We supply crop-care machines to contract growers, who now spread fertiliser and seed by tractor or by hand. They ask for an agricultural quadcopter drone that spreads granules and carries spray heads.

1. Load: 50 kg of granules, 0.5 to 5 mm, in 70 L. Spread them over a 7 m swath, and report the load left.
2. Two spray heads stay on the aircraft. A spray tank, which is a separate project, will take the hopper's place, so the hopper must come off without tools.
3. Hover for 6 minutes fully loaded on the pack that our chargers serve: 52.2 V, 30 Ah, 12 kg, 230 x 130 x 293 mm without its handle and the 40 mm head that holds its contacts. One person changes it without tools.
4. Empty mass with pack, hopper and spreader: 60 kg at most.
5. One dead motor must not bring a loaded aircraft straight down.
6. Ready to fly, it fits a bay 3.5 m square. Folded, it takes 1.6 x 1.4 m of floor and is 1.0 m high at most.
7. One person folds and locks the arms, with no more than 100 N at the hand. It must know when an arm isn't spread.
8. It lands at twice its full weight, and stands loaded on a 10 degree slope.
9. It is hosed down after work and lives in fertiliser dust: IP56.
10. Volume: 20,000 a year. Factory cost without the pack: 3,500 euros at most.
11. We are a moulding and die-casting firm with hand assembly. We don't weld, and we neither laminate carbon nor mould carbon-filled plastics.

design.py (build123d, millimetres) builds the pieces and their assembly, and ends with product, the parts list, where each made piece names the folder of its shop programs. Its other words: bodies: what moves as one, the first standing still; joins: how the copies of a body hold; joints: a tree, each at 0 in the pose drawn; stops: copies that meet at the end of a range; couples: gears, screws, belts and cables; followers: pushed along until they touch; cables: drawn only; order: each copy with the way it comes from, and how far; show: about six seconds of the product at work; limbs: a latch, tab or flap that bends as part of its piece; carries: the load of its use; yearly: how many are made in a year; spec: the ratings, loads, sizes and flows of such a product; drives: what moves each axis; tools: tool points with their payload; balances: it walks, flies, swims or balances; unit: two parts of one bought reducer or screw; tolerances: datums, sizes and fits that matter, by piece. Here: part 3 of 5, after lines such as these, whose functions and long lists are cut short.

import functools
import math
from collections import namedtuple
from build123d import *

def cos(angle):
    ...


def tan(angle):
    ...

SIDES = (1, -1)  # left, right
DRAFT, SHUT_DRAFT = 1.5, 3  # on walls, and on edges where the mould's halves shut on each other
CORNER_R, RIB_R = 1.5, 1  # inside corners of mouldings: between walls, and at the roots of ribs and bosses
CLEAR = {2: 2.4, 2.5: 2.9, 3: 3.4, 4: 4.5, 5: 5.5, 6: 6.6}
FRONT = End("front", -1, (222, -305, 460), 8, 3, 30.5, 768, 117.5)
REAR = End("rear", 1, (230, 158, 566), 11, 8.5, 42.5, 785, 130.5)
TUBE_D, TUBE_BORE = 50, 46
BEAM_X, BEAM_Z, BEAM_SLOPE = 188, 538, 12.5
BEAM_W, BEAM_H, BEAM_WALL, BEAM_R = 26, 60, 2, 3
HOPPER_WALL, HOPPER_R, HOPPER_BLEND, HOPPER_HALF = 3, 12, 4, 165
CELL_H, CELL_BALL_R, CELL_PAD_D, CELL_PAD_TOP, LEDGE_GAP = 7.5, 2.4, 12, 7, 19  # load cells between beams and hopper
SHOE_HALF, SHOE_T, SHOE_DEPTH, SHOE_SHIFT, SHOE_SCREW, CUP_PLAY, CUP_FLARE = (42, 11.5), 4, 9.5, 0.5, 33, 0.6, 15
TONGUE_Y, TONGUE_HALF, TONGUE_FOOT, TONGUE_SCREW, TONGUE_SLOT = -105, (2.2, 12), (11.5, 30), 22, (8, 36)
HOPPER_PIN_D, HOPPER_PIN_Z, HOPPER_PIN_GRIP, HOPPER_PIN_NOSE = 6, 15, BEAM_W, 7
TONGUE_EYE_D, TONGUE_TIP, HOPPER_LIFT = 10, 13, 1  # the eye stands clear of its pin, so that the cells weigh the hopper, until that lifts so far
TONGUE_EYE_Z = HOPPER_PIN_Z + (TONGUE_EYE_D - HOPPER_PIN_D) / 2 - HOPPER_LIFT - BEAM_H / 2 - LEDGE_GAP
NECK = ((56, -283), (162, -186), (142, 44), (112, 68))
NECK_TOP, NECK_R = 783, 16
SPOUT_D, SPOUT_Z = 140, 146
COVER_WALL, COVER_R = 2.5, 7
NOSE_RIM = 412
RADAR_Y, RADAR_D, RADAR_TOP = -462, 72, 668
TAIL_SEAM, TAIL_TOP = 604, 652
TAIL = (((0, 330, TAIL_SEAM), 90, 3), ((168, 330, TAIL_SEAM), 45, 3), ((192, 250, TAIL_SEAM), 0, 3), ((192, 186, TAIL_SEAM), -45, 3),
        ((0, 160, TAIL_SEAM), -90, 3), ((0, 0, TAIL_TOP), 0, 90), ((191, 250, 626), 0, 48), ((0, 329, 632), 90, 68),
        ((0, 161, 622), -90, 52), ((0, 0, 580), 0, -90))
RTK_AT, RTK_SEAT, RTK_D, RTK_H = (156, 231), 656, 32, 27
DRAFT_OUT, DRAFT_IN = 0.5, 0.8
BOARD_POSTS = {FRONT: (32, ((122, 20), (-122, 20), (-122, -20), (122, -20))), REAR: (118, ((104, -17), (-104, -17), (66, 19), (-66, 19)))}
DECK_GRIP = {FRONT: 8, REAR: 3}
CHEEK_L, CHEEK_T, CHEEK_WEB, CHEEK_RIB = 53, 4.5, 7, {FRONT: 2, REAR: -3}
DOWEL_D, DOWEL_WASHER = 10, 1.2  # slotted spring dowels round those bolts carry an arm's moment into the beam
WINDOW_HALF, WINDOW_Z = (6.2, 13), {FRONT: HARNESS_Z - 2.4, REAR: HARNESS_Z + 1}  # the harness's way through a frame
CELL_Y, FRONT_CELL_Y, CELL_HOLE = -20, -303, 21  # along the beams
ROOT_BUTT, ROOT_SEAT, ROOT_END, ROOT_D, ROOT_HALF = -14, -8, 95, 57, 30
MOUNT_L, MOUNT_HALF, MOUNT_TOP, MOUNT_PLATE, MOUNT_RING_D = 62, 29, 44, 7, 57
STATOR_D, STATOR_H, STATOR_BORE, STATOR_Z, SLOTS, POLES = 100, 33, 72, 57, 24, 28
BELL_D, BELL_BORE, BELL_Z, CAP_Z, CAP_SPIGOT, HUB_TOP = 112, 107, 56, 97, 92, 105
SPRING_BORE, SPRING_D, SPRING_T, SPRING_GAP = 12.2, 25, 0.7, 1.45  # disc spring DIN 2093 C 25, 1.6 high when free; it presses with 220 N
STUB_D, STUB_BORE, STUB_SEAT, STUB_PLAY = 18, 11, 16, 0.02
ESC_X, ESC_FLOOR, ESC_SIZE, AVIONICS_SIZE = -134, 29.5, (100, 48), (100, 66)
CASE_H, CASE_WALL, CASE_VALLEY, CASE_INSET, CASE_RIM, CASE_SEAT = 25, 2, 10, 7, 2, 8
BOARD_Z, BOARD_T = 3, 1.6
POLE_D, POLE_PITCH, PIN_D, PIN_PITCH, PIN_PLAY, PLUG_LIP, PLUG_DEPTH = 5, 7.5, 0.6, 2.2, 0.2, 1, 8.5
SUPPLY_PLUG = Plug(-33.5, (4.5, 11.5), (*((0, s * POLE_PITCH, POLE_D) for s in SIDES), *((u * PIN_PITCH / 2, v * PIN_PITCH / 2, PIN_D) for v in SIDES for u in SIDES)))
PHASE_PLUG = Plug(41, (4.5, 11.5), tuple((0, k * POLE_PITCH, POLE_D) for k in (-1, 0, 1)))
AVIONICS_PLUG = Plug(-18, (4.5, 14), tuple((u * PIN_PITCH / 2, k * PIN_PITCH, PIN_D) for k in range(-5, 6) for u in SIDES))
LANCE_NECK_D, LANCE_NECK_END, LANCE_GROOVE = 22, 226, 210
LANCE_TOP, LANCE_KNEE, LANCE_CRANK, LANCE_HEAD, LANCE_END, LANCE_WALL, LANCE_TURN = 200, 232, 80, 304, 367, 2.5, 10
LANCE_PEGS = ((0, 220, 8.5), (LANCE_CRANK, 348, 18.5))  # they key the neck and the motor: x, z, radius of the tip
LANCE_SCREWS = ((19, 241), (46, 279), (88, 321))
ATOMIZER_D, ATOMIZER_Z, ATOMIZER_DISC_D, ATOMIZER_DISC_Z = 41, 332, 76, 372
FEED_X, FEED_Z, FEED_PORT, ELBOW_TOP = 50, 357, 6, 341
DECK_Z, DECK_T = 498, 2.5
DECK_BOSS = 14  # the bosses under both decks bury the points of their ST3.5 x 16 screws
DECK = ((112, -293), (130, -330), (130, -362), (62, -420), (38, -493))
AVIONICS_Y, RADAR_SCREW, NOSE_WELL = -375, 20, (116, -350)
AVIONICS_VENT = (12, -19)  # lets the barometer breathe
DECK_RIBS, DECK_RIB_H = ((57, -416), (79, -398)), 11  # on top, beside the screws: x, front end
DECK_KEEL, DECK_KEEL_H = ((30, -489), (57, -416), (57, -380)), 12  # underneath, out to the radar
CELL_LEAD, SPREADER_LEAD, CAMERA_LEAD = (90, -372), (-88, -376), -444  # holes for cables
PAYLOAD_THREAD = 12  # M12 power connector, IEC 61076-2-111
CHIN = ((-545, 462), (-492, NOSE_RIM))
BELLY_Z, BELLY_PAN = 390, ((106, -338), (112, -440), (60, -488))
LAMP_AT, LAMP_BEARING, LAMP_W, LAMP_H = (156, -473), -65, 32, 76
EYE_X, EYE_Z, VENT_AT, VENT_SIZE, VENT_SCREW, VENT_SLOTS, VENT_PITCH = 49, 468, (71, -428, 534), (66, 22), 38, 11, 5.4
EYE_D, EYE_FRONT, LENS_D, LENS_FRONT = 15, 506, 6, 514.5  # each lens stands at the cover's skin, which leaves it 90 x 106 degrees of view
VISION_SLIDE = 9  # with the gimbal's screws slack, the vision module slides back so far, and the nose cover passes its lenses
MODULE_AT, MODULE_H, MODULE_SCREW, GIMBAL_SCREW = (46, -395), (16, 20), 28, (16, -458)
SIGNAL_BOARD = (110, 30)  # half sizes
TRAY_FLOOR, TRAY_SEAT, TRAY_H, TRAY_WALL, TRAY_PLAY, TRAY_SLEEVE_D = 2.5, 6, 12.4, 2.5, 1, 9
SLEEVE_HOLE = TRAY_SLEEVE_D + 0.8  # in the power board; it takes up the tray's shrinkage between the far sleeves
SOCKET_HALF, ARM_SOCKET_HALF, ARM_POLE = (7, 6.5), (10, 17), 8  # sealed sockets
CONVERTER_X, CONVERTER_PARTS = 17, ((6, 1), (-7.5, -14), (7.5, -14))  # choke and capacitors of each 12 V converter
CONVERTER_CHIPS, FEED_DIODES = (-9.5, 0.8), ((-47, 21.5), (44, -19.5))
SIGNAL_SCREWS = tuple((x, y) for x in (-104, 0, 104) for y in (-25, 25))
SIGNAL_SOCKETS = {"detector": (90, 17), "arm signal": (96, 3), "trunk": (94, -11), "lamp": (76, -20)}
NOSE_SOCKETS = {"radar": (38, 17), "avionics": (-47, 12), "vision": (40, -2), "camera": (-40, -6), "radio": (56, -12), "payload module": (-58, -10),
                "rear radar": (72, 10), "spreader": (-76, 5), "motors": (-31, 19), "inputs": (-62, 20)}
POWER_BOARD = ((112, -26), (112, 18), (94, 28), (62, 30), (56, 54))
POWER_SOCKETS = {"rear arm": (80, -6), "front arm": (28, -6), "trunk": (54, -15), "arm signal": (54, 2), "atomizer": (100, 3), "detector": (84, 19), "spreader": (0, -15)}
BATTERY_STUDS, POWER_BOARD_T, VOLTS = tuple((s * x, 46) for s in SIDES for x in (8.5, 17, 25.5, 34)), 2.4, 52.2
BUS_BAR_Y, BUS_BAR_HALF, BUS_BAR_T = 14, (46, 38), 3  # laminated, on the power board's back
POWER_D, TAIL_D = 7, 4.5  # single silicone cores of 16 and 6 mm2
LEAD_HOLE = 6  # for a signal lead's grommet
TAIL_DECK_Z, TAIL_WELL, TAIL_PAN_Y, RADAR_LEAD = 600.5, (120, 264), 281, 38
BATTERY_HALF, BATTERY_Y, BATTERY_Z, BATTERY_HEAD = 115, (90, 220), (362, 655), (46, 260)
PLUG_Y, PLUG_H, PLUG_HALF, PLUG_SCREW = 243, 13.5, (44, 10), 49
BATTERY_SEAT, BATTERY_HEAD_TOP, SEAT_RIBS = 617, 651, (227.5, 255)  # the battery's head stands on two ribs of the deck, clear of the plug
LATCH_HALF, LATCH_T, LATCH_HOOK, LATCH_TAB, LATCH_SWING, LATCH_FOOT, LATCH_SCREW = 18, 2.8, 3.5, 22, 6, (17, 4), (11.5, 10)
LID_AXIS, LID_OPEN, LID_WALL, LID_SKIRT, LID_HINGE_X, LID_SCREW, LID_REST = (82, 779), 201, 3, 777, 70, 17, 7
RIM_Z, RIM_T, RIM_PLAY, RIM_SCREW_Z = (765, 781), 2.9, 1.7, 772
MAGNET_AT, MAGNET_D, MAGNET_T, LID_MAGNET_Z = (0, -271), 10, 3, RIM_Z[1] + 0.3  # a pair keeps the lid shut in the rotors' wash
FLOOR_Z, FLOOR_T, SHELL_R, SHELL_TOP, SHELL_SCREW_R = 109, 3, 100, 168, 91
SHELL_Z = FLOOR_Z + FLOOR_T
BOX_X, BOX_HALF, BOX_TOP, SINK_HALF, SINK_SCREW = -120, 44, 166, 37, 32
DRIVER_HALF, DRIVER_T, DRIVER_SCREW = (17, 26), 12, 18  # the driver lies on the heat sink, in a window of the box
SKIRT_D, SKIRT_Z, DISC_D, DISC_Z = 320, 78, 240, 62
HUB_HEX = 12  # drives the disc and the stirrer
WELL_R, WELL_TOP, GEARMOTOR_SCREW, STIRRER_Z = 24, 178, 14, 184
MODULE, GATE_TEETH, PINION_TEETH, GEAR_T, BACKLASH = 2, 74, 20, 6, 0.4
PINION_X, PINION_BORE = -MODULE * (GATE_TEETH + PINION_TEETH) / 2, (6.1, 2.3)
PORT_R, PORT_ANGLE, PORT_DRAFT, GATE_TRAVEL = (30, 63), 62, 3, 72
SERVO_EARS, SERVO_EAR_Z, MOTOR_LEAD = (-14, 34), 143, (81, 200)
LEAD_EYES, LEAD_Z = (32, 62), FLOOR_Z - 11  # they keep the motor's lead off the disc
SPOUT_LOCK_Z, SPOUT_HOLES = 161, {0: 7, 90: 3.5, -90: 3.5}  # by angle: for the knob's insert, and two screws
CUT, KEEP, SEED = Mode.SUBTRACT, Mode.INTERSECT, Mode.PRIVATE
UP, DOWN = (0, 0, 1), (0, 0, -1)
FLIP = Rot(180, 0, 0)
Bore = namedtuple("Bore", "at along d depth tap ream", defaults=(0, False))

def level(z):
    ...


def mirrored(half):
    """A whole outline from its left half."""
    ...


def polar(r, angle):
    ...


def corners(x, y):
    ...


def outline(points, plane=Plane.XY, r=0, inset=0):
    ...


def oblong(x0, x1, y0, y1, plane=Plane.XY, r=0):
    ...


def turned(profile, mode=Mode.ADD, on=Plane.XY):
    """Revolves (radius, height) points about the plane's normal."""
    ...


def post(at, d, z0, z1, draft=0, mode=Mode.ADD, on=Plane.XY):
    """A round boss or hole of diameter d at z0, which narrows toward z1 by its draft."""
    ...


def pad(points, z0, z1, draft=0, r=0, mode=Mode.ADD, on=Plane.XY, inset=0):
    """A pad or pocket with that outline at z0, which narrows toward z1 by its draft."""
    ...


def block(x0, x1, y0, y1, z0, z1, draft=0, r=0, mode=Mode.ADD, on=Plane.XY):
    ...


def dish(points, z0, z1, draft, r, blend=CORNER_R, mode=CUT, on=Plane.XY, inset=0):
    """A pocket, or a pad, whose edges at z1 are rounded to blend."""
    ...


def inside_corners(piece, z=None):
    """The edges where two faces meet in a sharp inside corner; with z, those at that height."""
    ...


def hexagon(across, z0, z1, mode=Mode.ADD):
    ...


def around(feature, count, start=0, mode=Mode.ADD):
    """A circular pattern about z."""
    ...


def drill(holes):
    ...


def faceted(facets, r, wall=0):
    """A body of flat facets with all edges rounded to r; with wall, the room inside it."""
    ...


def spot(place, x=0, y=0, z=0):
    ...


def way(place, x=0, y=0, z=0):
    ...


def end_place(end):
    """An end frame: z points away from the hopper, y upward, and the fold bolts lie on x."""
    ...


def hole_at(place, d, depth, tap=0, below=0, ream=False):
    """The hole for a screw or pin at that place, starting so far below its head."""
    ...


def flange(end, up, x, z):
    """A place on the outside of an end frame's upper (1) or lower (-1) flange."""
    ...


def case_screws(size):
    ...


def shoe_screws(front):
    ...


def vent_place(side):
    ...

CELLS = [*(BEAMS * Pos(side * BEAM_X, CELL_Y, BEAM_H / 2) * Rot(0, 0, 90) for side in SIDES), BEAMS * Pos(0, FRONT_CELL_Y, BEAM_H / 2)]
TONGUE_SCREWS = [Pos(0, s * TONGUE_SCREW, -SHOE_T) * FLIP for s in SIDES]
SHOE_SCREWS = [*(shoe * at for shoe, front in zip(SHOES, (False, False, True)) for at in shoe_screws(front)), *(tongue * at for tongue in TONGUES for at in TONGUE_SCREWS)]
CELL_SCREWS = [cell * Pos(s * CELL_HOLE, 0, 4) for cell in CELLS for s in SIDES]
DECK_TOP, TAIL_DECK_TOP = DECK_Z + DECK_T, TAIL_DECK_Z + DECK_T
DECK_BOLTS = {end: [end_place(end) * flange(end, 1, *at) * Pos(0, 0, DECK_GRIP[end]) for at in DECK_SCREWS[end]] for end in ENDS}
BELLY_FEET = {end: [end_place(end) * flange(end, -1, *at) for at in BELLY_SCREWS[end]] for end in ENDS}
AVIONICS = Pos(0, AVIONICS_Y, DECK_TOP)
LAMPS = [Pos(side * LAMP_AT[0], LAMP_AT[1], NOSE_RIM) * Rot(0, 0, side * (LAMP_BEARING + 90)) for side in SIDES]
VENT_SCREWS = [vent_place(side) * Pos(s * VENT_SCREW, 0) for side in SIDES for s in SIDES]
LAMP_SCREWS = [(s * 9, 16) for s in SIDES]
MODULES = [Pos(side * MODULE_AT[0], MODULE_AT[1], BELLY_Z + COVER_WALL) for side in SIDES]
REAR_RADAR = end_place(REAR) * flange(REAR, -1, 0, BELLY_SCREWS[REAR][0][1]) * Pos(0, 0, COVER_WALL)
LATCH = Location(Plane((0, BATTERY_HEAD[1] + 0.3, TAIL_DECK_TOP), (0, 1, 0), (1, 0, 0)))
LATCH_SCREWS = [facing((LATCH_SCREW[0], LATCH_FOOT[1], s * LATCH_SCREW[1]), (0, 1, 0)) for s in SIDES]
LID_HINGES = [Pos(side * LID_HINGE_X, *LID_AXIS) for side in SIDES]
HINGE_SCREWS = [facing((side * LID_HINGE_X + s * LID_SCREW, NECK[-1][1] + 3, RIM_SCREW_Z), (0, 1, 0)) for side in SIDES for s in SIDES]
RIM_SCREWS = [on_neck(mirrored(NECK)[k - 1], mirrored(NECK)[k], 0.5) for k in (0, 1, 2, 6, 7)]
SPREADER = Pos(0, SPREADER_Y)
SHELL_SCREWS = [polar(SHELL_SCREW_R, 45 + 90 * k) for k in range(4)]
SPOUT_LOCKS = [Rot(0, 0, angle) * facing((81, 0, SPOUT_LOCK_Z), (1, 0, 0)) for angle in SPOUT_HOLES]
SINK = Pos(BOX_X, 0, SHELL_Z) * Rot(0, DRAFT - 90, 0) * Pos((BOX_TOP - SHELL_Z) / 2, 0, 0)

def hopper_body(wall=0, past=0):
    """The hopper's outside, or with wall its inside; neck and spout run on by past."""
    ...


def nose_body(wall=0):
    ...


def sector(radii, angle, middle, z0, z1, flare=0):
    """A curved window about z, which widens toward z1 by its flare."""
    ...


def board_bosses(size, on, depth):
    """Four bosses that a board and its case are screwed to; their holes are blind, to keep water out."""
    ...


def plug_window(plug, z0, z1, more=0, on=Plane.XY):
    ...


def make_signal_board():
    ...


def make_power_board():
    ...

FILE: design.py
@functools.cache
def lance_body(wall=0):
    """The lance's outside, or with wall the room in it."""
    knee, head, r = Vector(0, 0, LANCE_KNEE), Vector(LANCE_CRANK - 6, 0, LANCE_HEAD + 22), ATOMIZER_D / 2 + LANCE_WALL - wall
    crank = Plane(knee, (0, 1, 0), head - knee)
    with BuildPart() as body:
        turned([(0, LANCE_TOP - 3 + wall), (16 - wall, LANCE_TOP + 1 + wall), (17.5 - wall, LANCE_KNEE + 5), (12 - wall, LANCE_KNEE + 14 - wall), (0, LANCE_KNEE + 17 - wall)])
        with BuildSketch(crank):
            Ellipse(13 - wall, 16 - wall)
        extrude(amount=(head - knee).length)
        turned([(0, LANCE_HEAD - 2 + wall), (r - 5, LANCE_HEAD + 1 + wall), (r, LANCE_HEAD + 14), (r, LANCE_END - wall), (0, LANCE_END + 4 - wall)], on=Plane((LANCE_CRANK, 0, 0)))
    return body.part


def lance_ways():
    """Bores for the neck, the motor, the hose and its elbow."""
    r, groove = LANCE_NECK_D / 2, LANCE_GROOVE
    with BuildPart() as ways:
        turned([(0, LANCE_TOP - 5), (r, LANCE_TOP - 5), (r, groove + 0.1), (r - 1.3, groove + 0.6), (r - 1.3, groove + 3.4), (r, groove + 3.9), (r, LANCE_NECK_END + 1), (0, LANCE_NECK_END + 4)])
        post((LANCE_CRANK, 0), ATOMIZER_D - 6, LANCE_END - 8, LANCE_END + 6)
        post((FEED_X, 0), 7, LANCE_HEAD, ELBOW_TOP)
        post((0, FEED_Z), FEED_PORT + 1, FEED_X, LANCE_CRANK - 19, on=Plane.YZ)
    return ways.part


@functools.cache
def lance_shell(side):
    """The half on that side of y = 0; the screws go in from the half on +y."""
    across = Plane((0, 0, 0), (1, 0, 0), (0, -1, 0))
    with BuildPart() as piece:
        add(lance_body())
        add(lance_body(LANCE_WALL), mode=CUT)
        for z in (LANCE_GROOVE + 2, LANCE_GROOVE + 10):  # ribs that grip the neck
            turned([(9, z - 1.4), (15, z - 2.4), (15, z + 2.4), (9, z + 1.4)])
        add(lance_ways(), mode=CUT)
        split(bisect_by=across, keep=Keep.BOTTOM if side > 0 else Keep.TOP)
        for at in LANCE_SCREWS:
            with BuildPart(mode=Mode.PRIVATE) as boss:
                post(at, 8.5 if side > 0 else 6.5, 0, -side * 25, -1, on=across)
                post(at, 2.4, 0, -side * 25, 0.5, CUT, across)
                add(lance_body(1), mode=KEEP)
            add(boss.part)
            if side > 0:
                post(at, 3.2, 0, -3, -1, CUT, across)
                post(at, 6, -3, -25, -1, CUT, across)
        for x, z, tip in LANCE_PEGS:
            post((x, z), 3, -side * (tip + 3), -side * tip, 1, on=across)
    return piece.part


def make_lance_shell_left():
    return lance_shell(1)


def make_lance_shell_right():
    return lance_shell(-1)


def flatted(d, flat, z0, z1, mode=Mode.ADD):
    """A shaft or bore with one flat, that far from its axis."""
    with BuildSketch(level(z0)) as section:
        Circle(d / 2)
        with Locations((flat + d / 2, 0)):
            Rectangle(d, d, mode=CUT)
    extrude(section.sketch, z1 - z0, mode=mode)


def make_atomizer_disc():
    """The liquid runs onto its hub, and its vanes fling it at the outer disc's teeth."""
    r = ATOMIZER_DISC_D / 2 - 4.5
    with BuildPart() as piece:
        post((0, 0), 2 * r, 2, 0, 3)
        around(block(9, r - 1, -0.6, 0.6, 0, -1.5, 3, mode=SEED), 12, 15)
        flatted(5.1, 2.1, 0, 2, CUT)
    return piece.part


def make_atomizer_outer_disc():
    r = ATOMIZER_DISC_D / 2
    with BuildPart() as piece:
        turned([(0, 0), (r, 0), (r - 0.04, 2), (9, 2), (6, 3), (0, 3)])
        around(block(r - 3.2, r - 0.6, -1.5, 1.5, 0, -4, 3, mode=SEED), 30, 6)
        flatted(5.1, 2.1, 0, 3, CUT)
    return piece.part


# ---------------------------------------------------------------- Nose and tail

def foot(place, d, z, draft=DRAFT):
    """An upright boss from height z to the slanted face at that place."""
    at, face = place.position, Plane(place)
    with BuildPart() as boss:
        post((at.X, at.Y), d, z, at.Z + math.copysign(6, at.Z - z), draft)
        split(bisect_by=face, keep=Keep.TOP if (z - at.Z) * face.z_dir.Z > 0 else Keep.BOTTOM)
    return boss.part


def screw_well(at, floor, skin):
    """A well from a cover's skin down to the deck."""
    with BuildPart() as well:
        post(at, 11, floor, floor + 70, -1)
        add(skin, mode=KEEP)
    add(well.part)
    post(at, 7.4, floor + COVER_WALL, floor + 70, -1, CUT)
    post(at, 3.9, floor, floor + COVER_WALL, -1, CUT)


def deck_boss(at, top):
    post(at, 7.5, top - 1, top - DECK_BOSS, 1)
    post(at, 3, top, top - DECK_BOSS, 0.6, CUT)


def nose_deck_holes():
    return [*(hole_at(at, CLEAR[4], DECK_GRIP[FRONT] + 1) for at in DECK_BOLTS[FRONT]), *(hole_at(at, 4, 10, 8, 4) for at in CELL_SCREWS[4:]),
            *(hole_at(AVIONICS * Pos(*at, BOARD_Z), 2.4, 8.5) for at in case_screws(AVIONICS_SIZE)), hole_at(AVIONICS * Pos(*AVIONICS_VENT), 3, 4),
            *(Bore((side * NOSE_WELL[0], NOSE_WELL[1], DECK_TOP), DOWN, 2.9, DECK_BOSS + 1) for side in SIDES)]


def make_nose_deck(drilled=True):
    """Carries the radar, the flight controller, the front load cell and the cover"""
    seat = Plane(CELLS[2])
    with BuildPart() as wedge:
        block(-30, 30, -313, DECK[0][1] - 0.3, DECK_TOP, DECK_TOP + 6, 2)
        split(bisect_by=seat, keep=Keep.BOTTOM)
    with BuildPart() as piece:
        pad(mirrored(DECK), DECK_Z, DECK_TOP, 1, 8)
        add(wedge.part)
        block(-29.5, 29.5, -9.5, 12, 0, 5, -20, mode=CUT, on=seat)
        for at in DECK_BOLTS[FRONT]:
            add(foot(at, 10, DECK_TOP - 1))
            add(foot(at * Pos(0, 0, -DECK_GRIP[FRONT]), 13, DECK_Z))
        for x in (-10, 0, 10):  # under the load cell
            add(foot(end_place(FRONT) * flange(FRONT, 1, x, 4), 4, DECK_Z))
        board_bosses(AVIONICS_SIZE, Plane(AVIONICS), 9)
        for side in SIDES:
            for x, tip in DECK_RIBS:
                block(side * x - 1.7, side * x + 1.7, tip, -306, DECK_TOP, DECK_TOP + DECK_RIB_H, DRAFT)
            keel = [Vector(side * x, y) for x, y in DECK_KEEL]
            for a, b in zip(keel, keel[1:]):
                block(-1, (b - a).length + 1, -1.7, 1.7, DECK_Z, DECK_Z - DECK_KEEL_H, DRAFT, on=Plane(a, b - a, UP))
            post((side * NOSE_WELL[0], NOSE_WELL[1]), 7.5, DECK_Z, DECK_TOP - DECK_BOSS, DRAFT)
            post((side * CELL_HOLE, seat.origin.Y + 1), 10.5, DECK_Z, DECK_Z - 3, 2)
        for x, y in corners(RADAR_SCREW, RADAR_SCREW):
            post((x, y + RADAR_Y), CLEAR[4], DECK_Z, DECK_TOP, -1, CUT)
        plug_window(AVIONICS_PLUG, 0, -DECK_T, on=Plane(AVIONICS))
        for at, d in (((0, RADAR_Y), 18), (CELL_LEAD, LEAD_HOLE)):
            post(at, d, DECK_Z, DECK_TOP, -2, CUT)
        if drilled:
            drill(nose_deck_holes())
    return piece.part


def under_nose(drop=0):
    """All below the nose cover's rim, which rises at the chin."""
    (y0, z0), (y1, z1) = CHIN
    with BuildPart() as below:
        pad([(-700, z0), (y0, z0), (y1, z1), (-100, z1), (-100, 200), (-700, 200)], -400, 400, on=Plane.YZ, inset=drop)
    return below.part


def nose_openings():
    """What the nose cover leaves free for the hopper, the forks and the lamps."""
    with BuildPart() as free:
        pad(mirrored([(93, -325), (136, -285), (300, -285), (300, -100)]), 300, 700, 0.6, inset=-3)
        for side in SIDES:
            pad([(-428, 300), (-421, 490), (-398, 513), (-200, 518), (-200, 300)], side * 140, side * 300, on=Plane.YZ)
        for lamp in LAMPS:
            pad(mirrored([(LAMP_W / 2 + 1.5, -5), (LAMP_W / 2 + 0.3, LAMP_H + 0.5)]), -12, 10, r=3, on=Plane(lamp * Location(Plane.XZ)))
    return free.part

def eye_holes():
    with BuildPart() as holes:
        for side in SIDES:
            post((side * EYE_X, EYE_Z), EYE_D, 498, 600, -1, on=Plane.XZ)
    return holes.part


def nose_cover_holes():
    return [hole_at(at, CLEAR[2], 4) for at in VENT_SCREWS]


@functools.cache
def make_nose_cover(drilled=True):
    with BuildPart() as piece:
        add(nose_body())
        fillet(inside_corners(piece).sort_by(SortBy.LENGTH)[-2:], CORNER_R)  # where the wings meet the ridge
        add(nose_body(COVER_WALL), mode=CUT)
        for cut in (under_nose(), nose_openings(), eye_holes()):
            add(cut, mode=CUT)
        post((0, RADAR_Y), RADAR_D + 8, DECK_TOP, 600, -1, CUT)
        for side in SIDES:
            screw_well((side * NOSE_WELL[0], NOSE_WELL[1]), DECK_TOP, nose_body(1))
            window = [spot(vent_place(side), x, y) for x, y in corners(VENT_SIZE[0] / 2 - 3, VENT_SIZE[1] / 2 - 3)]
            pad([(p.X, p.Y) for p in window], DECK_TOP, 570, -0.6, mode=CUT)
        if drilled:
            drill(nose_cover_holes())
    return piece.part


def make_vent_grille():
    x, y = VENT_SIZE[0] / 2, VENT_SIZE[1] / 2
    with BuildPart() as piece:
        pad(mirrored([(x, -y), (x, -3.5), (VENT_SCREW + 3.5, -3.5), (VENT_SCREW + 3.5, 3.5), (x, 3.5), (x, y)]), 0, 2, 3, 2)
        slot = block(-1.6, 1.6, 2.5 - y, y - 2.5, 0, 2, -3, 1, SEED)
        with GridLocations(VENT_PITCH, 0, VENT_SLOTS, 1):
            add(slot, mode=CUT)
        for s in SIDES:
            post((s * VENT_SCREW, 0), 2.5, 0, 2, -1, CUT)
    return piece.part


def belly_cover_holes():
    return [hole_at(at, CLEAR[4], 5, below=-4) for at in BELLY_FEET[FRONT]]


@functools.cache
def make_belly_cover(drilled=True):
    under, pan = NOSE_RIM - COVER_WALL, mirrored(BELLY_PAN)
    with BuildPart() as piece:
        add(nose_body())
        add(under_nose(), mode=KEEP)
        add(under_nose(COVER_WALL), mode=CUT)
        pad(mirrored([(138, -305), (138, -416), (300, -416), (300, -600)]), 380, 480, 1, mode=KEEP)
        pad(pan, under, BELLY_Z, 25, 22)
        fillet(inside_corners(piece, under), CORNER_R)
        dish(pan, NOSE_RIM, BELLY_Z + COVER_WALL, 25, 22, inset=1.6)
        for at in BELLY_FEET[FRONT]:
            add(foot(at, 15, NOSE_RIM))
            for x in (at.position.X - 4.5, at.position.X + 4.5):  # ribs keep the cameras from sagging
                block(x - 1, x + 1, -440, at.position.Y - 4, NOSE_RIM, NOSE_RIM + 9.4, 0.6)
            add(foot(at * Pos(0, 0, 4), 10.5, under), mode=CUT)
        fillet(inside_corners(piece, NOSE_RIM).filter_by_position(Axis.Y, CHIN[1][0] + 1, 0), RIB_R)
        for place, screws in (*((lamp, LAMP_SCREWS) for lamp in LAMPS), *((module, [(0, s * MODULE_SCREW) for s in SIDES]) for module in MODULES)):
            for at in screws:
                post(at, CLEAR[3], 0, -COVER_WALL, -1, CUT, Plane(place))
        with BuildSketch(level(BELLY_Z)), Locations(*((s * GIMBAL_SCREW[0], GIMBAL_SCREW[1] + VISION_SLIDE / 2) for s in SIDES)):
            SlotCenterToCenter(VISION_SLIDE, CLEAR[3], rotation=90)
        extrude(amount=COVER_WALL, mode=CUT)
        for at, d in (((0, CAMERA_LEAD), 9), (SPREADER_LEAD, PAYLOAD_THREAD + 0.2)):
            post(at, d, BELLY_Z + COVER_WALL, BELLY_Z, -1, CUT)
        if drilled:
            drill(belly_cover_holes())
    return piece.part


def tail_deck_holes():
    return [hole_at(at * FLIP, CLEAR[4], 4, below=-DECK_GRIP[REAR]) for at in DECK_BOLTS[REAR]]


def make_tail_deck(drilled=True):
    """Carries the battery's head, its plug and latch, and the tail cover"""
    with BuildPart() as piece:
        block(-132, 132, 225, 282, TAIL_DECK_Z, TAIL_DECK_TOP, 1, 8)
        for y in SEAT_RIBS:
            block(-62, 62, y, y + 3, TAIL_DECK_Z, TAIL_DECK_Z - 9, 1)
            block(-56, 56, y, y + 3, TAIL_DECK_TOP, BATTERY_SEAT, 1)
        block(-88, 88, 277, 279.5, TAIL_DECK_Z, TAIL_DECK_Z - 9, 1)
        for side in SIDES:
            block(side * 37, side * 39.5, SEAT_RIBS[0] + 1, 278, TAIL_DECK_Z, TAIL_DECK_Z - 8.5, 1)
        for at in DECK_BOLTS[REAR]:
            add(foot(at * Pos(0, 0, -3), 21, TAIL_DECK_Z, 3))
        for z in (TAIL_DECK_Z, TAIL_DECK_TOP):
            fillet(inside_corners(piece, z), RIB_R)
        for at in DECK_BOLTS[REAR]:
            well = foot(at, 15, TAIL_DECK_TOP, 3)
            add(well.fillet(CORNER_R, well.faces().sort_by(Axis.Z)[0].edges()), mode=CUT)
        for side in SIDES:
            for x, y in (TAIL_WELL, (LATCH_SCREW[1], LATCH.position.Y + LATCH_SCREW[0]), (PLUG_SCREW, PLUG_Y)):
                deck_boss((side * x, y), TAIL_DECK_TOP)
        block(-34, 34, PLUG_Y - 7, PLUG_Y + 7, TAIL_DECK_Z, TAIL_DECK_TOP, -2, 3, CUT)
        if drilled:
            drill(tail_deck_holes())
    return piece.part


def battery_latch_holes():
    return [hole_at(at, 3.9, LATCH_FOOT[1] + 1) for at in LATCH_SCREWS]


def make_battery_latch(drilled=True):
    """x aft, y up. The battery pushes the hook aside and clicks under it; a thumb on the tab frees it"""
    hook, (long, thick) = BATTERY_HEAD_TOP - TAIL_DECK_TOP + 0.1, LATCH_FOOT
    shape = [(0, 0), (long, 0), (long, thick), (LATCH_T + 2, thick), (LATCH_T, thick + 3), (LATCH_T, hook + 8), (LATCH_T + 4, hook + LATCH_TAB), (4, hook + LATCH_TAB),
             (0.2, hook + 9), (-LATCH_HOOK, hook + 1.5), (-LATCH_HOOK, hook), (0, hook)]
    with BuildPart() as piece:
        for s in SIDES:
            pad(shape, 0, s * LATCH_HALF, 0.55)
        if drilled:
            drill(battery_latch_holes())
    return piece.part


def battery_bay():
    with BuildPart() as bay:
        x, y = BATTERY_HEAD
        pad(mirrored([(BATTERY_HALF + 6, 100), (BATTERY_HALF + 6, BATTERY_Y[1] + 4), (x + 4, BATTERY_Y[1] + 4), (x + 4, y + 11)]), 560, 700, 1, 5)
    return bay.part


@functools.cache
def tail_body(wall=0):
    with BuildPart() as body:
        add(faceted(TAIL, COVER_R, wall))
        for side in SIDES:
            post((side * RTK_AT[0], RTK_AT[1]), RTK_D + 6 - 1.6 * wall, RTK_SEAT - wall, TAIL_SEAM + 15, -15)
    return body.part


def make_tail_cover():
    with BuildPart() as piece:
        add(tail_body())
        add(tail_body(COVER_WALL), mode=CUT)
        split(bisect_by=level(TAIL_SEAM), keep=Keep.TOP)
        add(battery_bay(), mode=CUT)
        for side in SIDES:
            screw_well((side * TAIL_WELL[0], TAIL_WELL[1]), TAIL_DECK_TOP, tail_body(1))
            post((side * RTK_AT[0], RTK_AT[1]), 10.5, RTK_SEAT, RTK_SEAT - COVER_WALL, -1, CUT)
    return piece.part


def tail_pan_body(wall=0):
    floor = (tuple(REAR_RADAR.position), -90, REAR.tilt - DRAFT_OUT - 90)
    return faceted(((TAIL[0][0], 90, -1.5), (TAIL[1][0], 45, -20), (TAIL[2][0], 0, -20), floor, ((0, 228, 0), -90, 0), ((0, 0, 630), 0, 90)), COVER_R, wall)


def before_tail_pan():
    """What the pan leaves free for the rear frame: all but a tongue under its lower flange."""
    with BuildPart() as free:
        for side in SIDES:
            block(side * 72, side * 300, 150, TAIL_PAN_Y - 2, 440, 700, -0.6)
        with BuildPart():
            block(-100, 100, 150, TAIL_PAN_Y - 2, 440, 700, -0.6)
            split(bisect_by=Plane(REAR_RADAR).offset(-COVER_WALL - 3), keep=Keep.BOTTOM)
        block(-100, 100, 150, 236, 440, 700, -0.6)
    return free.part


def tail_pan_holes():
    return [*(hole_at(at, CLEAR[4], 4, below=-COVER_WALL) for at in BELLY_FEET[REAR]), hole_at(REAR_RADAR * Pos(0, RADAR_LEAD), 7, 4)]


def make_tail_pan(drilled=True):
    with BuildPart() as piece:
        add(tail_pan_body())
        add(tail_pan_body(COVER_WALL), mode=CUT)
        split(bisect_by=level(TAIL_SEAM), keep=Keep.BOTTOM)
        add(before_tail_pan(), mode=CUT)
        if drilled:
            drill(tail_pan_holes())
    return piece.part


def tray_room(shape):
    with BuildPart() as room:
        dish(shape, TRAY_H, TRAY_FLOOR, DRAFT, 0.8, TRAY_WALL / 2, Mode.ADD, inset=-TRAY_PLAY)
    return room.part


def make_board_tray():
    shape = corners(*SIGNAL_BOARD)
    with BuildPart() as piece:
        pad(shape, 0, TRAY_H, DRAFT, 0.5, inset=-TRAY_PLAY - TRAY_WALL)
        for lx, ly in BOARD_POSTS[FRONT][1]:
            block(lx - math.copysign(18, lx), lx + math.copysign(7, lx), ly - 7, ly + 7, 0, 3, DRAFT, 6)
            post((lx, ly), CLEAR[4], 0, 3, -1, CUT)
        add(tray_room(shape), mode=CUT)
        for at in SIGNAL_SCREWS:
            post(at, 6.5, TRAY_FLOOR, TRAY_SEAT, DRAFT)
            post(at, 2.4, 0, TRAY_SEAT, 0, CUT)
    return piece.part


def make_power_tray():
    """Its four sleeves place the board, and keep the screws out of the potting"""
    shape = mirrored(POWER_BOARD)
    with BuildPart() as piece:
        pad(shape, 0, TRAY_H, DRAFT, inset=-TRAY_PLAY - TRAY_WALL)
        add(tray_room(shape), mode=CUT)
        for at in BOARD_POSTS[REAR][1]:
            post(at, SLEEVE_HOLE + 2.5, TRAY_FLOOR, TRAY_SEAT, DRAFT)
            post(at, TRAY_SLEEVE_D, TRAY_SEAT, TRAY_H, DRAFT)
            post(at, CLEAR[4], 0, TRAY_H, -0.6, CUT)
        fillet(inside_corners(piece, TRAY_FLOOR), RIB_R)
        for at in BATTERY_STUDS:
            post(at, POWER_D, 0, TRAY_FLOOR, -1, CUT)
    return piece.part


# ---------------------------------------------------------------- Hopper and spreader

def hopper_holes():
    return [*(hole_at(at, CLEAR[3], 5) for at in RIM_SCREWS), *(hole_at(at, CLEAR[3], 5, below=3) for at in HINGE_SCREWS),
            *(hole_at(Pos(spot(at, z=-SHOE_T - HOPPER_WALL / 2)) * FLIP, 5, 5, below=-2.3) for at in SHOE_SCREWS),
            *(hole_at(SPREADER * at, d, 6, below=10) for at, d in zip(SPOUT_LOCKS, (6.2, 4.5, 4.5)))]


def make_hopper():
    with BuildPart() as piece:
        add(hopper_body())
        add(hopper_body(HOPPER_WALL, 1), mode=CUT)
        drill(hopper_holes())
    return piece.part


def hopper_shoe(front):
    """Lies under the sloping ledge; its cup stands upright."""
    (long, wide), plan = SHOE_HALF, Plane(Pos(0, SHOE_SHIFT) * Rot(0, 0, 0 if front else 90))
    with BuildPart() as piece:
        pad(corners(long, wide), 0, -SHOE_DEPTH, 1, 4, on=plan)
        for s in SIDES:
            pad([(s * x, y) for y, x in mirrored([(3.5, 11), (wide - 2.5, 5.5), (wide - 2.5, long - 2.5)])], -SHOE_DEPTH, -SHOE_T, 1, 1, CUT, plan)
        post((0, 0), CELL_PAD_D + 2 * CUP_PLAY, CELL_PAD_TOP, -2, -CUP_FLARE, CUT, Plane(Pos(0, 0, CELL_H - LEDGE_GAP) * Rot(-BEAM_SLOPE, 0, 0)))
        turned([(5.5, 0), (8.7, 0), (8.6, -1.8), (5.6, -1.8)], CUT, plan)
        for at in shoe_screws(front):
            post((0, 0), CLEAR[4], -SHOE_T, 0, -1, CUT, Plane(at))
    return piece.part


def make_side_shoe():
    return hopper_shoe(False)


def make_front_shoe():
    return hopper_shoe(True)


def hopper_tongue_holes():
    return [Bore((TONGUE_HALF[0], 0, TONGUE_EYE_Z), (-1, 0, 0), TONGUE_EYE_D, 2 * TONGUE_HALF[0] + 1)]


def make_hopper_tongue(drilled=True):
    """Bolted under the ledge like a shoe. Its eye catches on the pin before a cup can leave its load cell"""
    with BuildPart() as piece:
        pad(corners(*TONGUE_FOOT), 0, -SHOE_T, 1, 4)
        pad(corners(*TONGUE_HALF), -SHOE_T, TONGUE_EYE_Z - TONGUE_TIP, 0.6)
        fillet(piece.edges().filter_by(Axis.X).group_by(Axis.Z)[0], 10)  # leads it into the beam's slot
        fillet(inside_corners(piece, -SHOE_T), CORNER_R)
        for at in TONGUE_SCREWS:
            post((0, 0), CLEAR[4], -SHOE_T, 0, -1, CUT, Plane(at))
        if drilled:
            drill(hopper_tongue_holes())
    return piece.part


def hopper_rim_holes():
    return [*(hole_at(at, 2.4, 7, below=HOPPER_WALL) for at in RIM_SCREWS), *(hole_at(at, 2.4, 7.5, below=HOPPER_WALL + 3) for at in HINGE_SCREWS)]


def make_hopper_rim(drilled=True):
    """Stiffens the mouth from inside. It touches the blown wall only with a ramped pad at each screw."""
    with BuildPart() as piece:
        pad(mirrored(NECK), RIM_Z[1], RIM_Z[0], 0.6, NECK_R, inset=HOPPER_WALL + RIM_PLAY)
        pad(mirrored(NECK), RIM_Z[1], RIM_Z[0], -0.6, NECK_R, CUT, inset=HOPPER_WALL + RIM_PLAY + RIM_T)
        for at in (*RIM_SCREWS, *(head * Pos(0, 0, -3) for head in HINGE_SCREWS)):  # bosses bury the screws' points
            wall = Plane((at.position.X, at.position.Y, 0), way(at, z=1), UP)
            block(-12.5, -5.5, -2.9, 2.9, RIM_Z[1], RIM_SCREW_Z - 3.5, 0.6, 1.5, on=wall)
            loft([oblong(-6, -HOPPER_WALL - gap, -half, half, wall.offset(z)) for gap, half, z in ((0.1, 2.1, RIM_Z[1]), (0.22, 1.95, RIM_SCREW_Z - 2.5), (RIM_PLAY + 0.4, 1.85, RIM_Z[0] + 0.5))], ruled=True)
        post(MAGNET_AT, MAGNET_D + 4, RIM_Z[1], RIM_Z[1] - MAGNET_T - 2, 1)
        post(MAGNET_AT, MAGNET_D + 0.1, RIM_Z[1] - MAGNET_T, RIM_Z[1], -0.5, CUT)
        if drilled:
            drill(hopper_rim_holes())
    return piece.part


def hopper_lid_holes():
    return [Bore((side * (LID_HINGE_X + 3), *LID_AXIS), (-side, 0, 0), 4.2, 7) for side in SIDES]


def make_hopper_lid(drilled=True):
    """Drawn shut."""
    top, (y, z), shape = NECK_TOP + LID_WALL, LID_AXIS, mirrored(NECK)
    with BuildPart() as piece:
        pad(shape, LID_SKIRT, top, 2, NECK_R, inset=-LID_WALL - 0.6)
        pad(shape, top, top + 6, 40, 40, inset=24)
        fillet(inside_corners(piece, top), LID_WALL)
        for side in SIDES:
            block(side * LID_HINGE_X - 2.2, side * LID_HINGE_X + 2.2, NECK[-1][1] + 1, y + 5, LID_SKIRT, top, 1)
            block(side * LID_HINGE_X - 2.2, side * LID_HINGE_X + 2.2, y - 6, y + 5, LID_SKIRT, z - 5, 1)
        block(-25, 25, NECK[0][1] - 16, NECK[0][1] + 5, LID_SKIRT, LID_SKIRT + LID_WALL, 2, 5)  # finger tab
        dish(shape, LID_SKIRT, NECK_TOP + 0.15, 2, NECK_R, RIB_R, inset=-0.8)
        dish(shape, NECK_TOP, NECK_TOP + 6, 40, 40, LID_WALL, inset=25.5)
        post(MAGNET_AT, MAGNET_D + 4, top - 1, LID_MAGNET_Z, 1)
        post(MAGNET_AT, MAGNET_D + 0.1, LID_MAGNET_Z + MAGNET_T, LID_MAGNET_Z, -0.5, CUT)
        if drilled:
            drill(hopper_lid_holes())
    return piece.part


def lid_hinge_floor():
    """The open lid lies on this floor's rear edge."""
    return -(NECK_TOP + LID_WALL - LID_AXIS[1]) / cos(LID_OPEN - 180) - LID_REST * tan(LID_OPEN - 180)


def lid_hinge_holes():
    return [Bore((7, 0, 0), (-1, 0, 0), 4, 15, ream=True), *(hole_at(LID_HINGES[0].inverse() * at, CLEAR[3], 4) for at in HINGE_SCREWS[:2])]


def make_lid_hinge(drilled=True):
    floor, back = lid_hinge_floor(), NECK[-1][1] - LID_AXIS[0]
    with BuildPart() as piece:
        pad(mirrored([(LID_SCREW + 5, back + 1), (LID_SCREW + 5, back + 4), (8, LID_REST)]), floor - 3, floor, 0.6)
        block(-LID_SCREW - 6, LID_SCREW + 6, back, back + 3, floor - 3, LID_SKIRT - LID_AXIS[1] - 0.7, 0.6)
        for s in SIDES:
            block(s * 2.5, s * 6.2, -5.5, 5.5, floor, 5, 1)
        if drilled:
            drill(lid_hinge_holes())
    return piece.part


def spreader_shell_holes():
    return [hole_at(SINK * Pos(0, s * SINK_SCREW), CLEAR[3], 4) for s in SIDES]


def driver_window():
    with BuildPart() as window:
        pad(corners(*DRIVER_HALF), -4, 60, -1, 2, on=Plane(SINK.position, UP, (-1, 0, 0)), inset=-0.5)
    return window.part


def spout_hole(angle):
    with BuildPart() as hole:
        post((0, SPOUT_LOCK_Z), SPOUT_HOLES[angle], SPOUT_D / 2 - 1, 2 * SHELL_R, on=Plane(Rot(0, 0, angle) * Location(Plane.YZ)))
    return hole.part


@functools.cache
def make_spreader_shell(drilled=True):
    """A cone round the throat, with the drive box on its right."""
    r, top, spout, throat = SHELL_R, SHELL_TOP, SPOUT_D / 2, SHELL_Z + GEAR_T + 0.6
    with BuildPart() as cone:
        turned([(0, SHELL_Z), (r - 3, SHELL_Z), (r - 3.3, SHELL_Z + 7), (spout + 8, top - 13), (spout + 7.6, top - 3), (spout + 3.9, top - 3), (spout + 3.3, SPOUT_Z - 3), (spout - 0.6, SPOUT_Z - 3),
                (spout - 1, throat), (spout - 4, throat), (spout - 3.6, SPOUT_Z - 0.3), (spout + 0.7, SPOUT_Z - 0.3), (spout + 1, top - 1), (spout + 1.8, top), (0, top)])
        rims = lambda z: cone.edges().filter_by(GeomType.CIRCLE).filter_by_position(Axis.Z, z - 0.1, z + 0.1).sort_by(SortBy.RADIUS)
        fillet([*rims(top - 3), rims(SPOUT_Z - 3)[0]], CORNER_R)
        fillet(rims(SPOUT_Z - 0.3)[-1], RIB_R)
    with BuildPart() as room:
        dish([(x, y) for y, x in mirrored([(BOX_HALF - 3, BOX_X + 3), (BOX_HALF - 3, -50)])], SHELL_Z, BOX_TOP - 3, DRAFT, 3, mode=Mode.ADD)
        post((0, 0), 2 * spout + 12, SHELL_Z, top, mode=CUT)
        add(cone.part)
        for at in SHELL_SCREWS:
            post(at, 7.5, SHELL_Z, top, -1, CUT)
    with BuildPart() as piece:
        turned([(0, SHELL_Z), (r, SHELL_Z), (r - 0.3, SHELL_Z + 8), (spout + 11, top - 12), (spout + 10.8, top), (0, top)])
        block(BOX_X, -50, -BOX_HALF, BOX_HALF, SHELL_Z, BOX_TOP, DRAFT, 6)
        fillet(inside_corners(piece).filter_by(GeomType.CIRCLE, reverse=True), CORNER_R)
        for angle in (-90, 0, 90):
            revolve(outline([(r - 2, SHELL_Z), (r + 1.6, SHELL_Z), (r + 1.3, SHELL_Z + 9), (r - 12, SHELL_Z + 35), (r - 15, SHELL_Z + 36)], Plane(Rot(0, 0, angle - 11) * Location(Plane.XZ))), Axis.Z, 22)
        add(room.part, mode=CUT)
        for angle, d in SPOUT_HOLES.items():  # bosses between the two walls
            half = d / 2 + 2.4
            block(spout + 2, spout + 9.5, -half, half, top - 1, SPOUT_LOCK_Z - half, 1, on=Plane(Rot(0, 0, angle)))
            if drilled:
                add(spout_hole(angle), mode=CUT)
        for at in SHELL_SCREWS:
            post(at, 2.9, SHELL_Z, SHELL_Z + 20, 0.5, CUT)
        for y in SERVO_EARS:
            post((PINION_X, y), 6, SERVO_EAR_Z, BOX_TOP - 2, -1)
            post((PINION_X, y), 2.4, SERVO_EAR_Z, BOX_TOP - 3, 0.5, CUT)
        if drilled:
            add(driver_window(), mode=CUT)
            drill(spreader_shell_holes())
    return piece.part


def spreader_floor_holes():
    return [Bore((*polar(LEAD_EYES[1] + 2, MOTOR_LEAD[1]), LEAD_Z), (*polar(-1, MOTOR_LEAD[1]), 0), LEAD_HOLE, LEAD_EYES[1] - LEAD_EYES[0] + 5)]


def make_spreader_floor(drilled=True):
    """Has the two ports, and the well that the gear motor hangs in and sheds its heat through"""
    with BuildPart() as piece:
        post((0, 0), 2 * SHELL_R, FLOOR_Z, SHELL_Z, DRAFT)
        block(BOX_X, -50, -BOX_HALF, BOX_HALF, FLOOR_Z, SHELL_Z, DRAFT, 6)
        post((0, 0), 2 * WELL_R, SHELL_Z, WELL_TOP, 1)
        post((0, 0), 2 * WELL_R - 5.4, FLOOR_Z, WELL_TOP - 3, 1, CUT)
        post((0, 0), 18.2, WELL_TOP - 3, WELL_TOP, -1, CUT)
        for s in SIDES:
            sector(PORT_R, PORT_ANGLE, 90 * s, FLOOR_Z, SHELL_Z, PORT_DRAFT)
            post((s * GEARMOTOR_SCREW, 0), CLEAR[3], WELL_TOP - 3, WELL_TOP, -1, CUT)
        for at in SHELL_SCREWS:
            post(at, 3.9, FLOOR_Z, SHELL_Z, -1, CUT)
        post(polar(*MOTOR_LEAD), LEAD_HOLE, FLOOR_Z, SHELL_Z, -1, CUT)
        for r in LEAD_EYES:
            block(r - 1.8, r + 1.8, -6.5, 6.5, FLOOR_Z, LEAD_Z - 6, DRAFT, on=Plane(Rot(0, 0, MOTOR_LEAD[1])))
        if drilled:
            drill(spreader_floor_holes())
    return piece.part


def make_spreader_skirt():
    r, rim, under = SHELL_R, SKIRT_D / 2, FLOOR_Z - 3
    with BuildPart() as piece:
        turned([(r - 14, FLOOR_Z), (r + 1, FLOOR_Z), (rim - 0.06, SKIRT_Z + 4), (rim, SKIRT_Z), (rim - 2.5, SKIRT_Z), (rim - 2.6, SKIRT_Z + 2.3), (r + 1, under), (r - 13.9, under)])
        for k in range(12):
            loft([oblong(x0, x1, -half, half, Plane(Rot(0, 0, 30 * k + 15) * Pos(r + 1, 0, FLOOR_Z) * Rot(0, math.degrees(math.atan2(FLOOR_Z - SKIRT_Z - 4, rim - r - 1)), 0) * Pos(0, 0, z)))
                  for x0, x1, half, z in ((6, 63, 1.5, -0.8), (12, 60, 1.2, 2.5))])
        for at in SHELL_SCREWS:
            post(at, 3.9, under, FLOOR_Z, -1, CUT)
    return piece.part


def gear_outline(teeth, cut, z, turn=0):
    """Involute teeth of 20 degrees; cut: the teeth that are there, the rest being the root circle."""
    pitch = MODULE * teeth / 2
    base, root, tip = pitch * cos(20), pitch - 1.25 * MODULE, pitch + MODULE
    involute = lambda r: math.degrees(math.sqrt((r / base) ** 2 - 1) - math.acos(base / r))
    half = lambda r: 90 / teeth - math.degrees(BACKLASH / 4 / pitch) + involute(pitch) - involute(max(r, base))
    with BuildSketch(level(z)) as gear:
        with BuildLine():
            flanks = [[polar(r, turn + 360 * k / teeth + s * half(r)) for r in (root, pitch, tip)[::-s]] for k in cut for s in (-1, 1)]
            for flank, following in zip(flanks, flanks[1:]):
                Line(flank[-1], following[0])
            for flank in flanks:
                ThreePointArc(*flank)
            ThreePointArc(flanks[-1][-1], polar(root, turn + 180 * (cut[0] + cut[-1]) / teeth + 180), flanks[0][0])
        make_face()
    return gear.sketch


def make_spreader_gate():
    """Drawn shut"""
    with BuildPart() as piece:
        extrude(gear_outline(GATE_TEETH, range(20, 40), 0), GEAR_T)
        post((0, 0), 2 * WELL_R + 0.4, 0, GEAR_T, -1, CUT)
        for s in SIDES:
            sector(PORT_R, PORT_ANGLE, 90 * s - GATE_TRAVEL, 0, GEAR_T)
        turned([(WELL_R + 4, GEAR_T), (WELL_R + 5, 3), (PORT_R[1] + 4.4, 3), (PORT_R[1] + 4.6, GEAR_T)], CUT)
    return piece.part


def gate_pinion_section():
    return gear_outline(PINION_TEETH, range(PINION_TEETH), 0, 180 / PINION_TEETH)


def make_gate_pinion():
    """Keyed by the servo shaft's flat, and kept on by the floor"""
    with BuildPart() as piece:
        extrude(gate_pinion_section(), GEAR_T)
        flatted(*PINION_BORE, 0, GEAR_T, CUT)
    return piece.part

def make_spreader_disc():
    r = DISC_D / 2
    with BuildPart() as piece:
        post((0, 0), DISC_D, 0, 3, 3)
        for k in range(6):
            with BuildPart():
                block(16, r - 2, -1.3, 1.3, 3, 24, 1, on=Plane(Rot(0, 0, 60 * k + 30)))
                turned([(0, 0), (r, 0), (r, 14), (r / 2, 23), (0, 23)], KEEP)
        fillet(inside_corners(piece, 3), CORNER_R)
        hexagon(HUB_HEX + 0.15, 0, 3, CUT)
    return piece.part


def make_stirrer():
    with BuildPart() as piece:
        pad(mirrored([(0, -12), (56, -5), (56, 5), (0, 12)]), 0, 3, 1, 4)
        for s in SIDES:
            block(s * 10, s * 50, -1.3, 1.3, 3, 9, 1)
            block(s * 44, s * 53, -1.8, 1.8, 3, 36, 1)
        hexagon(HUB_HEX + 0.15, 0, 3, CUT)
    return piece.part


def heat_sink_section():
    with BuildSketch(Plane.XZ) as section:
        Rectangle(48, 3, align=(Align.CENTER, Align.MIN))
        with Locations(*((s * x, 0) for s in SIDES for x in (8, 13, 18, 23))):
            Rectangle(2, 11, align=(Align.CENTER, Align.MIN))
        fillet(section.vertices().group_by(Axis.Y)[-1], 0.6)
    return section.sketch


def heat_sink_holes():
    return [Bore((0, 0, 3), DOWN, 8.2, 4), *(Bore((0, s * y, 3), DOWN, CLEAR[3], 4) for y in (SINK_SCREW, DRIVER_SCREW) for s in SIDES)]


def make_heat_sink():
    with BuildPart() as piece:
        extrude(heat_sink_section(), SINK_HALF, both=True)
        drill(heat_sink_holes())
    return piece.part


# ---------------------------------------------------------------- Bought parts

HEADS = {"ISO4762": {2: (3.8, 2, 1.5), 3: (5.5, 3, 2.5), 4: (7, 4, 3), 5: (8.5, 5, 4)}, "ISO7380": {3: (5.7, 1.65, 2), 4: (7.6, 2.2, 2.5), 5: (9.5, 2.75, 3), 6: (10.5, 3.3, 4), 8: (14, 4.4, 5)}}
NUTS = {2: (4, 1.6, 1.6), 3: (5.5, 2.4, 3.9), 4: (7, 3.2, 5), 5: (8, 4.7, 6.2), 6: (10, 5.2, 7), 8: (13, 4, 4), 10: (16, 5, 5), 12: (15, 3, 3)}  # across flats, hexagon, overall


@functools.cache
def screw(size):
    standard, thread = size.split()
    d, length = map(float, thread.lstrip("M").split("x"))
    head, high, key = HEADS[standard][d] if standard in HEADS else (1.9 * d, 0.83 * d, 0.7 * d)
    tip = [(d / 2 - 0.5, -length), (d / 2, 0.5 - length)] if standard in HEADS else [(0.1 * d, -length), (d / 2, 0.8 * d - length)]
    crown = {"ISO4762": ((0.5, 0.9), (0.45, 1)), "ISO7380": ((0.5, 0.15), (0.44, 0.5), (0.26, 1)), "TAPPING": ((0.5, 0.55), (0.33, 1))}[standard]
    with BuildPart() as part:
        turned([(0, -length), *tip, (d / 2, 0), (head / 2, 0), *((head * r, high * z) for r, z in crown), (0, high)])
        hexagon(key, high, 0.45 * high, CUT)
    return part.part


@functools.cache
def nut(d, sizes=None):
    across, high, overall = sizes or NUTS[d]
    with BuildPart() as part:
        hexagon(across, 0, high)
        post((0, 0), across - 0.5, 0, overall)
        post((0, 0), d, 0, overall, mode=CUT)
    return part.part


@functools.cache
def ring(bore, d, length):
    with BuildPart() as part:
        turned([(bore / 2, 0), (d / 2, 0), (d / 2, length), (bore / 2, length)])
    return part.part


def o_ring(bore, cord):
    with BuildPart() as part:
        Torus((bore + cord) / 2, cord / 2)
    return part.part


def knurled_pin(d, length):
    """The knurl is at the end that goes in last."""
    r = d / 2
    with BuildPart() as part:
        turned([(0, 0), (r - 0.4, 0), (r, 0.6), (r, length), (0, length)])
        around(pad([(r - 0.2, -0.3), (r + 0.1, 0), (r - 0.2, 0.3)], length - 2, length, mode=SEED), 16)
    return part.part


def grommet(hole, bore, wall):
    """Its groove takes the wall from z = 0 up, and its lip grips the lead on the other side."""
    r = hole / 2
    with BuildPart() as part:
        turned([(bore / 2, -1), (r + 1.5, -1), (r + 1.5, 0), (r, 0), (r, wall), (r + 1, wall), (r, wall + 1), (r - 1.2, wall + 1), (r - 1.2, 0.5), (bore / 2, 0.5)])
    return part.part


def panel_plug(plug, wall):
    """Its groove seals in the floor, whose top is z = 0."""
    shape = corners(*plug.half)
    with BuildPart() as part:
        pad(shape, -PLUG_DEPTH, 0, r=3)
        pad(shape, 0, PLUG_LIP, r=3, inset=-PLUG_LIP)
        pad(shape, -wall, -wall - 1, 30, 3, inset=-0.7)
        for x, y, d in plug.pins:
            post((x, y), d, PLUG_LIP, 1 - PLUG_DEPTH, mode=CUT)
    return part.part


def header(plug):
    with BuildPart() as part:
        pad(corners(*plug.half), PLUG_LIP, BOARD_Z, r=3, inset=0.7)
        for x, y, d in plug.pins:
            turned([(0, 1.5 - PLUG_DEPTH), (0.3 * d, 1.5 - PLUG_DEPTH), (d / 2, 2.5 - PLUG_DEPTH), (d / 2, BOARD_Z + BOARD_T + 0.8), (0, BOARD_Z + BOARD_T + 0.8)], on=Plane((x, y, 0)))
    return part.part


def potting(tray, board, shape, windows, pockets, holes):
    """Fills a tray over its board. It runs up to every part, and is drawn with a plain window or pocket round the large ones"""
    with BuildPart() as part:
        add(tray_room(shape))
        split(bisect_by=level(TRAY_H - 0.4), keep=Keep.BOTTOM)
        add([tray, Pos(0, 0, TRAY_SEAT) * board], mode=CUT)
        for (x, y), (u, v), depth in [*((*window, TRAY_H) for window in windows), *pockets]:
            block(x - u, x + u, y - v, y + v, TRAY_SEAT, TRAY_SEAT + depth, mode=CUT)
        for at, d, z0, z1 in holes:
            post(at, d, z0, z1, mode=CUT)
    return part.part


def make_signal_potting():
    tall = [*NOSE_SOCKETS.values(), *((s * x, y) for x, y in SIGNAL_SOCKETS.values() for s in SIDES), *((s * CONVERTER_X + x, y) for x, y in CONVERTER_PARTS for s in SIDES)]
    heads = [(at, 5.6, TRAY_FLOOR, TRAY_SEAT + BOARD_T + 2.5) for at in SIGNAL_SCREWS]
    low = [*(((s * CONVERTER_X + CONVERTER_CHIPS[0], CONVERTER_CHIPS[1]), SOCKET_HALF) for s in SIDES), *((at, (3, 3)) for at in FEED_DIODES)]
    return potting(make_board_tray(), make_signal_board(), corners(*SIGNAL_BOARD), [(at, SOCKET_HALF) for at in tall], [(*part, BOARD_T + 2.6) for part in low], heads)


def make_power_potting():
    windows = [((s * x, y), ARM_SOCKET_HALF if name.endswith("arm") else SOCKET_HALF) for name, (x, y) in POWER_SOCKETS.items() for s in (SIDES if x else (1,))]
    holes = [(at, POWER_D, 0, top) for places, top in ((BATTERY_STUDS, TRAY_SEAT), (BOARD_POSTS[REAR][1], TRAY_H)) for at in places]
    return potting(make_power_tray(), make_power_board(), mirrored(POWER_BOARD), windows, [((0, BUS_BAR_Y), BUS_BAR_HALF, -BUS_BAR_T - 0.1)], holes)


def make_harness_grommet():
    x, y = WINDOW_HALF
    with BuildPart() as part:
        pad(corners(x, y), -1, CHEEK_WEB + 1, r=4)
        block(-2, 2, -y - 1, y + 1, -1, 0)
        block(-2, 2, 0, y + 1, CHEEK_WEB, CHEEK_WEB + 1)
        pad(corners(x, y), -1, CHEEK_WEB + 1, r=4, mode=CUT, inset=0.8)
    return part.part


def shoulder_screw(d, length, thread, tail, head, high):
    with BuildPart() as part:
        turned([(0, -length - tail), (thread / 2 - 0.5, -length - tail), (thread / 2, 0.5 - length - tail), (thread / 2, -length), (d / 2 - 0.4, -length), (d / 2, 0.4 - length), (d / 2, 0),
                (head / 2, 0), (head / 2, high - 0.5), (head / 2 - 0.5, high), (0, high)])
        hexagon(d / 2, high, 0.4 * high, CUT)
    return part.part


def make_blade_spring():
    """Drawn as fitted."""
    with BuildPart() as part:
        turned([(SPRING_D / 2, 0), (SPRING_D / 2, SPRING_T), (SPRING_BORE / 2, SPRING_GAP), (SPRING_BORE / 2, SPRING_GAP - SPRING_T)])
    return part.part


def make_beam_dowel():
    """Flush with the beam, so that it takes the bolt's preload off the walls."""
    r = DOWEL_D / 2
    with BuildPart() as part:
        turned([(3, 0), (r - 0.4, 0), (r, 0.5), (r, BEAM_W - 0.5), (r - 0.4, BEAM_W), (3, BEAM_W)])
        block(0, r + 1, -0.4, 0.4, 0, BEAM_W, mode=CUT)
    return part.part


def make_circlip():
    with BuildPart() as part:
        post((-0.6, 0), 30.4, 0, 1.2)
        post((0, 0), 23.9, 0, 1.2, mode=CUT)
        block(8, 18, -1.5, 1.5, 0, 1.2, mode=CUT)
    return part.part


def make_stator():
    r, top = STATOR_D / 2, STATOR_Z + STATOR_H
    with BuildPart() as part:
        turned([(STATOR_BORE / 2, STATOR_Z), (r, STATOR_Z), (r, top), (STATOR_BORE / 2, top)])
        around(block(r - 9, r + 1, -0.6, 0.6, STATOR_Z, top, mode=SEED), SLOTS, 180 / SLOTS, CUT)
        around(block(r - 10, r - 2, -4.4, 4.4, STATOR_Z - 3.5, top + 3.5, mode=SEED), SLOTS)  # coils
    return part.part


def make_magnet_ring():
    with BuildPart() as part:
        turned([(BELL_BORE / 2, BELL_Z), (BELL_D / 2, BELL_Z), (BELL_D / 2, CAP_Z), (BELL_BORE / 2, CAP_Z)])
        around(block(STATOR_D / 2 + 0.6, BELL_BORE / 2 + 0.5, -4.6, 4.6, STATOR_Z, STATOR_Z + STATOR_H, mode=SEED), POLES)
    return part.part


def arm_tube(end):
    """From the pod's middle. The harness leaves it sideways, straight into the speed controllers"""
    with BuildPart() as part:
        turned([(r, x) for x, radii in ((ROOT_SEAT - end.reach, (TUBE_BORE / 2, TUBE_D / 2)), (MOUNT_L / 2, (TUBE_D / 2, TUBE_BORE / 2))) for r in radii], on=Plane.YZ)
        drill([Bore((0, 0, -TUBE_D / 2), UP, STUB_SEAT + 0.1, 6)])
        for plug in (SUPPLY_PLUG, PHASE_PLUG):
            for s in SIDES:
                plug_window(plug, s * 15, s * TUBE_D / 2, PLUG_LIP, Plane(Pos(ESC_X, 0) * Rot(90, 0, 0)))
    return part.part


def make_thermal_pad():
    with BuildPart() as part:
        block(2, 33, -18.5, 18.5, CASE_VALLEY - CASE_WALL, CASE_VALLEY - CASE_WALL - 2.5)
    return part.part


def make_load_cell():
    with BuildPart() as part:
        block(-28, 28, -8, 8, 0, 4, r=6)
        block(-14, 14, -8, 8, 4, CELL_H - 1, r=3)
        with Locations((0, 0, CELL_H)):
            Sphere(CELL_BALL_R)
        for s in SIDES:
            post((s * CELL_HOLE, 0), CLEAR[4], 0, 4, mode=CUT)
    return part.part


def make_cell_pad():
    """Swivels on the load cell's ball, and so lies level on a sloping beam."""
    with BuildPart() as part:
        post((0, 0), CELL_PAD_D, CELL_PAD_TOP, 0.8, -CUP_FLARE)
        Sphere(CELL_BALL_R, mode=CUT)
    return part.part


def make_hopper_pin():
    """Drawn locked: its two balls stand out behind the beam until the button is pressed."""
    r, tip = HOPPER_PIN_D / 2 - 0.02, -HOPPER_PIN_GRIP - HOPPER_PIN_NOSE
    with BuildPart() as part:
        turned([(0, tip), (r - 0.8, tip), (r, tip + 0.8), (r, 0), (5.5, 0), (5.5, 10), (9, 12), (9, 14), (3, 14), (3, 18), (0, 18)])
        with Locations(*((s * (r - 0.7), 0, -HOPPER_PIN_GRIP - 1.1) for s in SIDES)):
            Sphere(1.25)
    return part.part
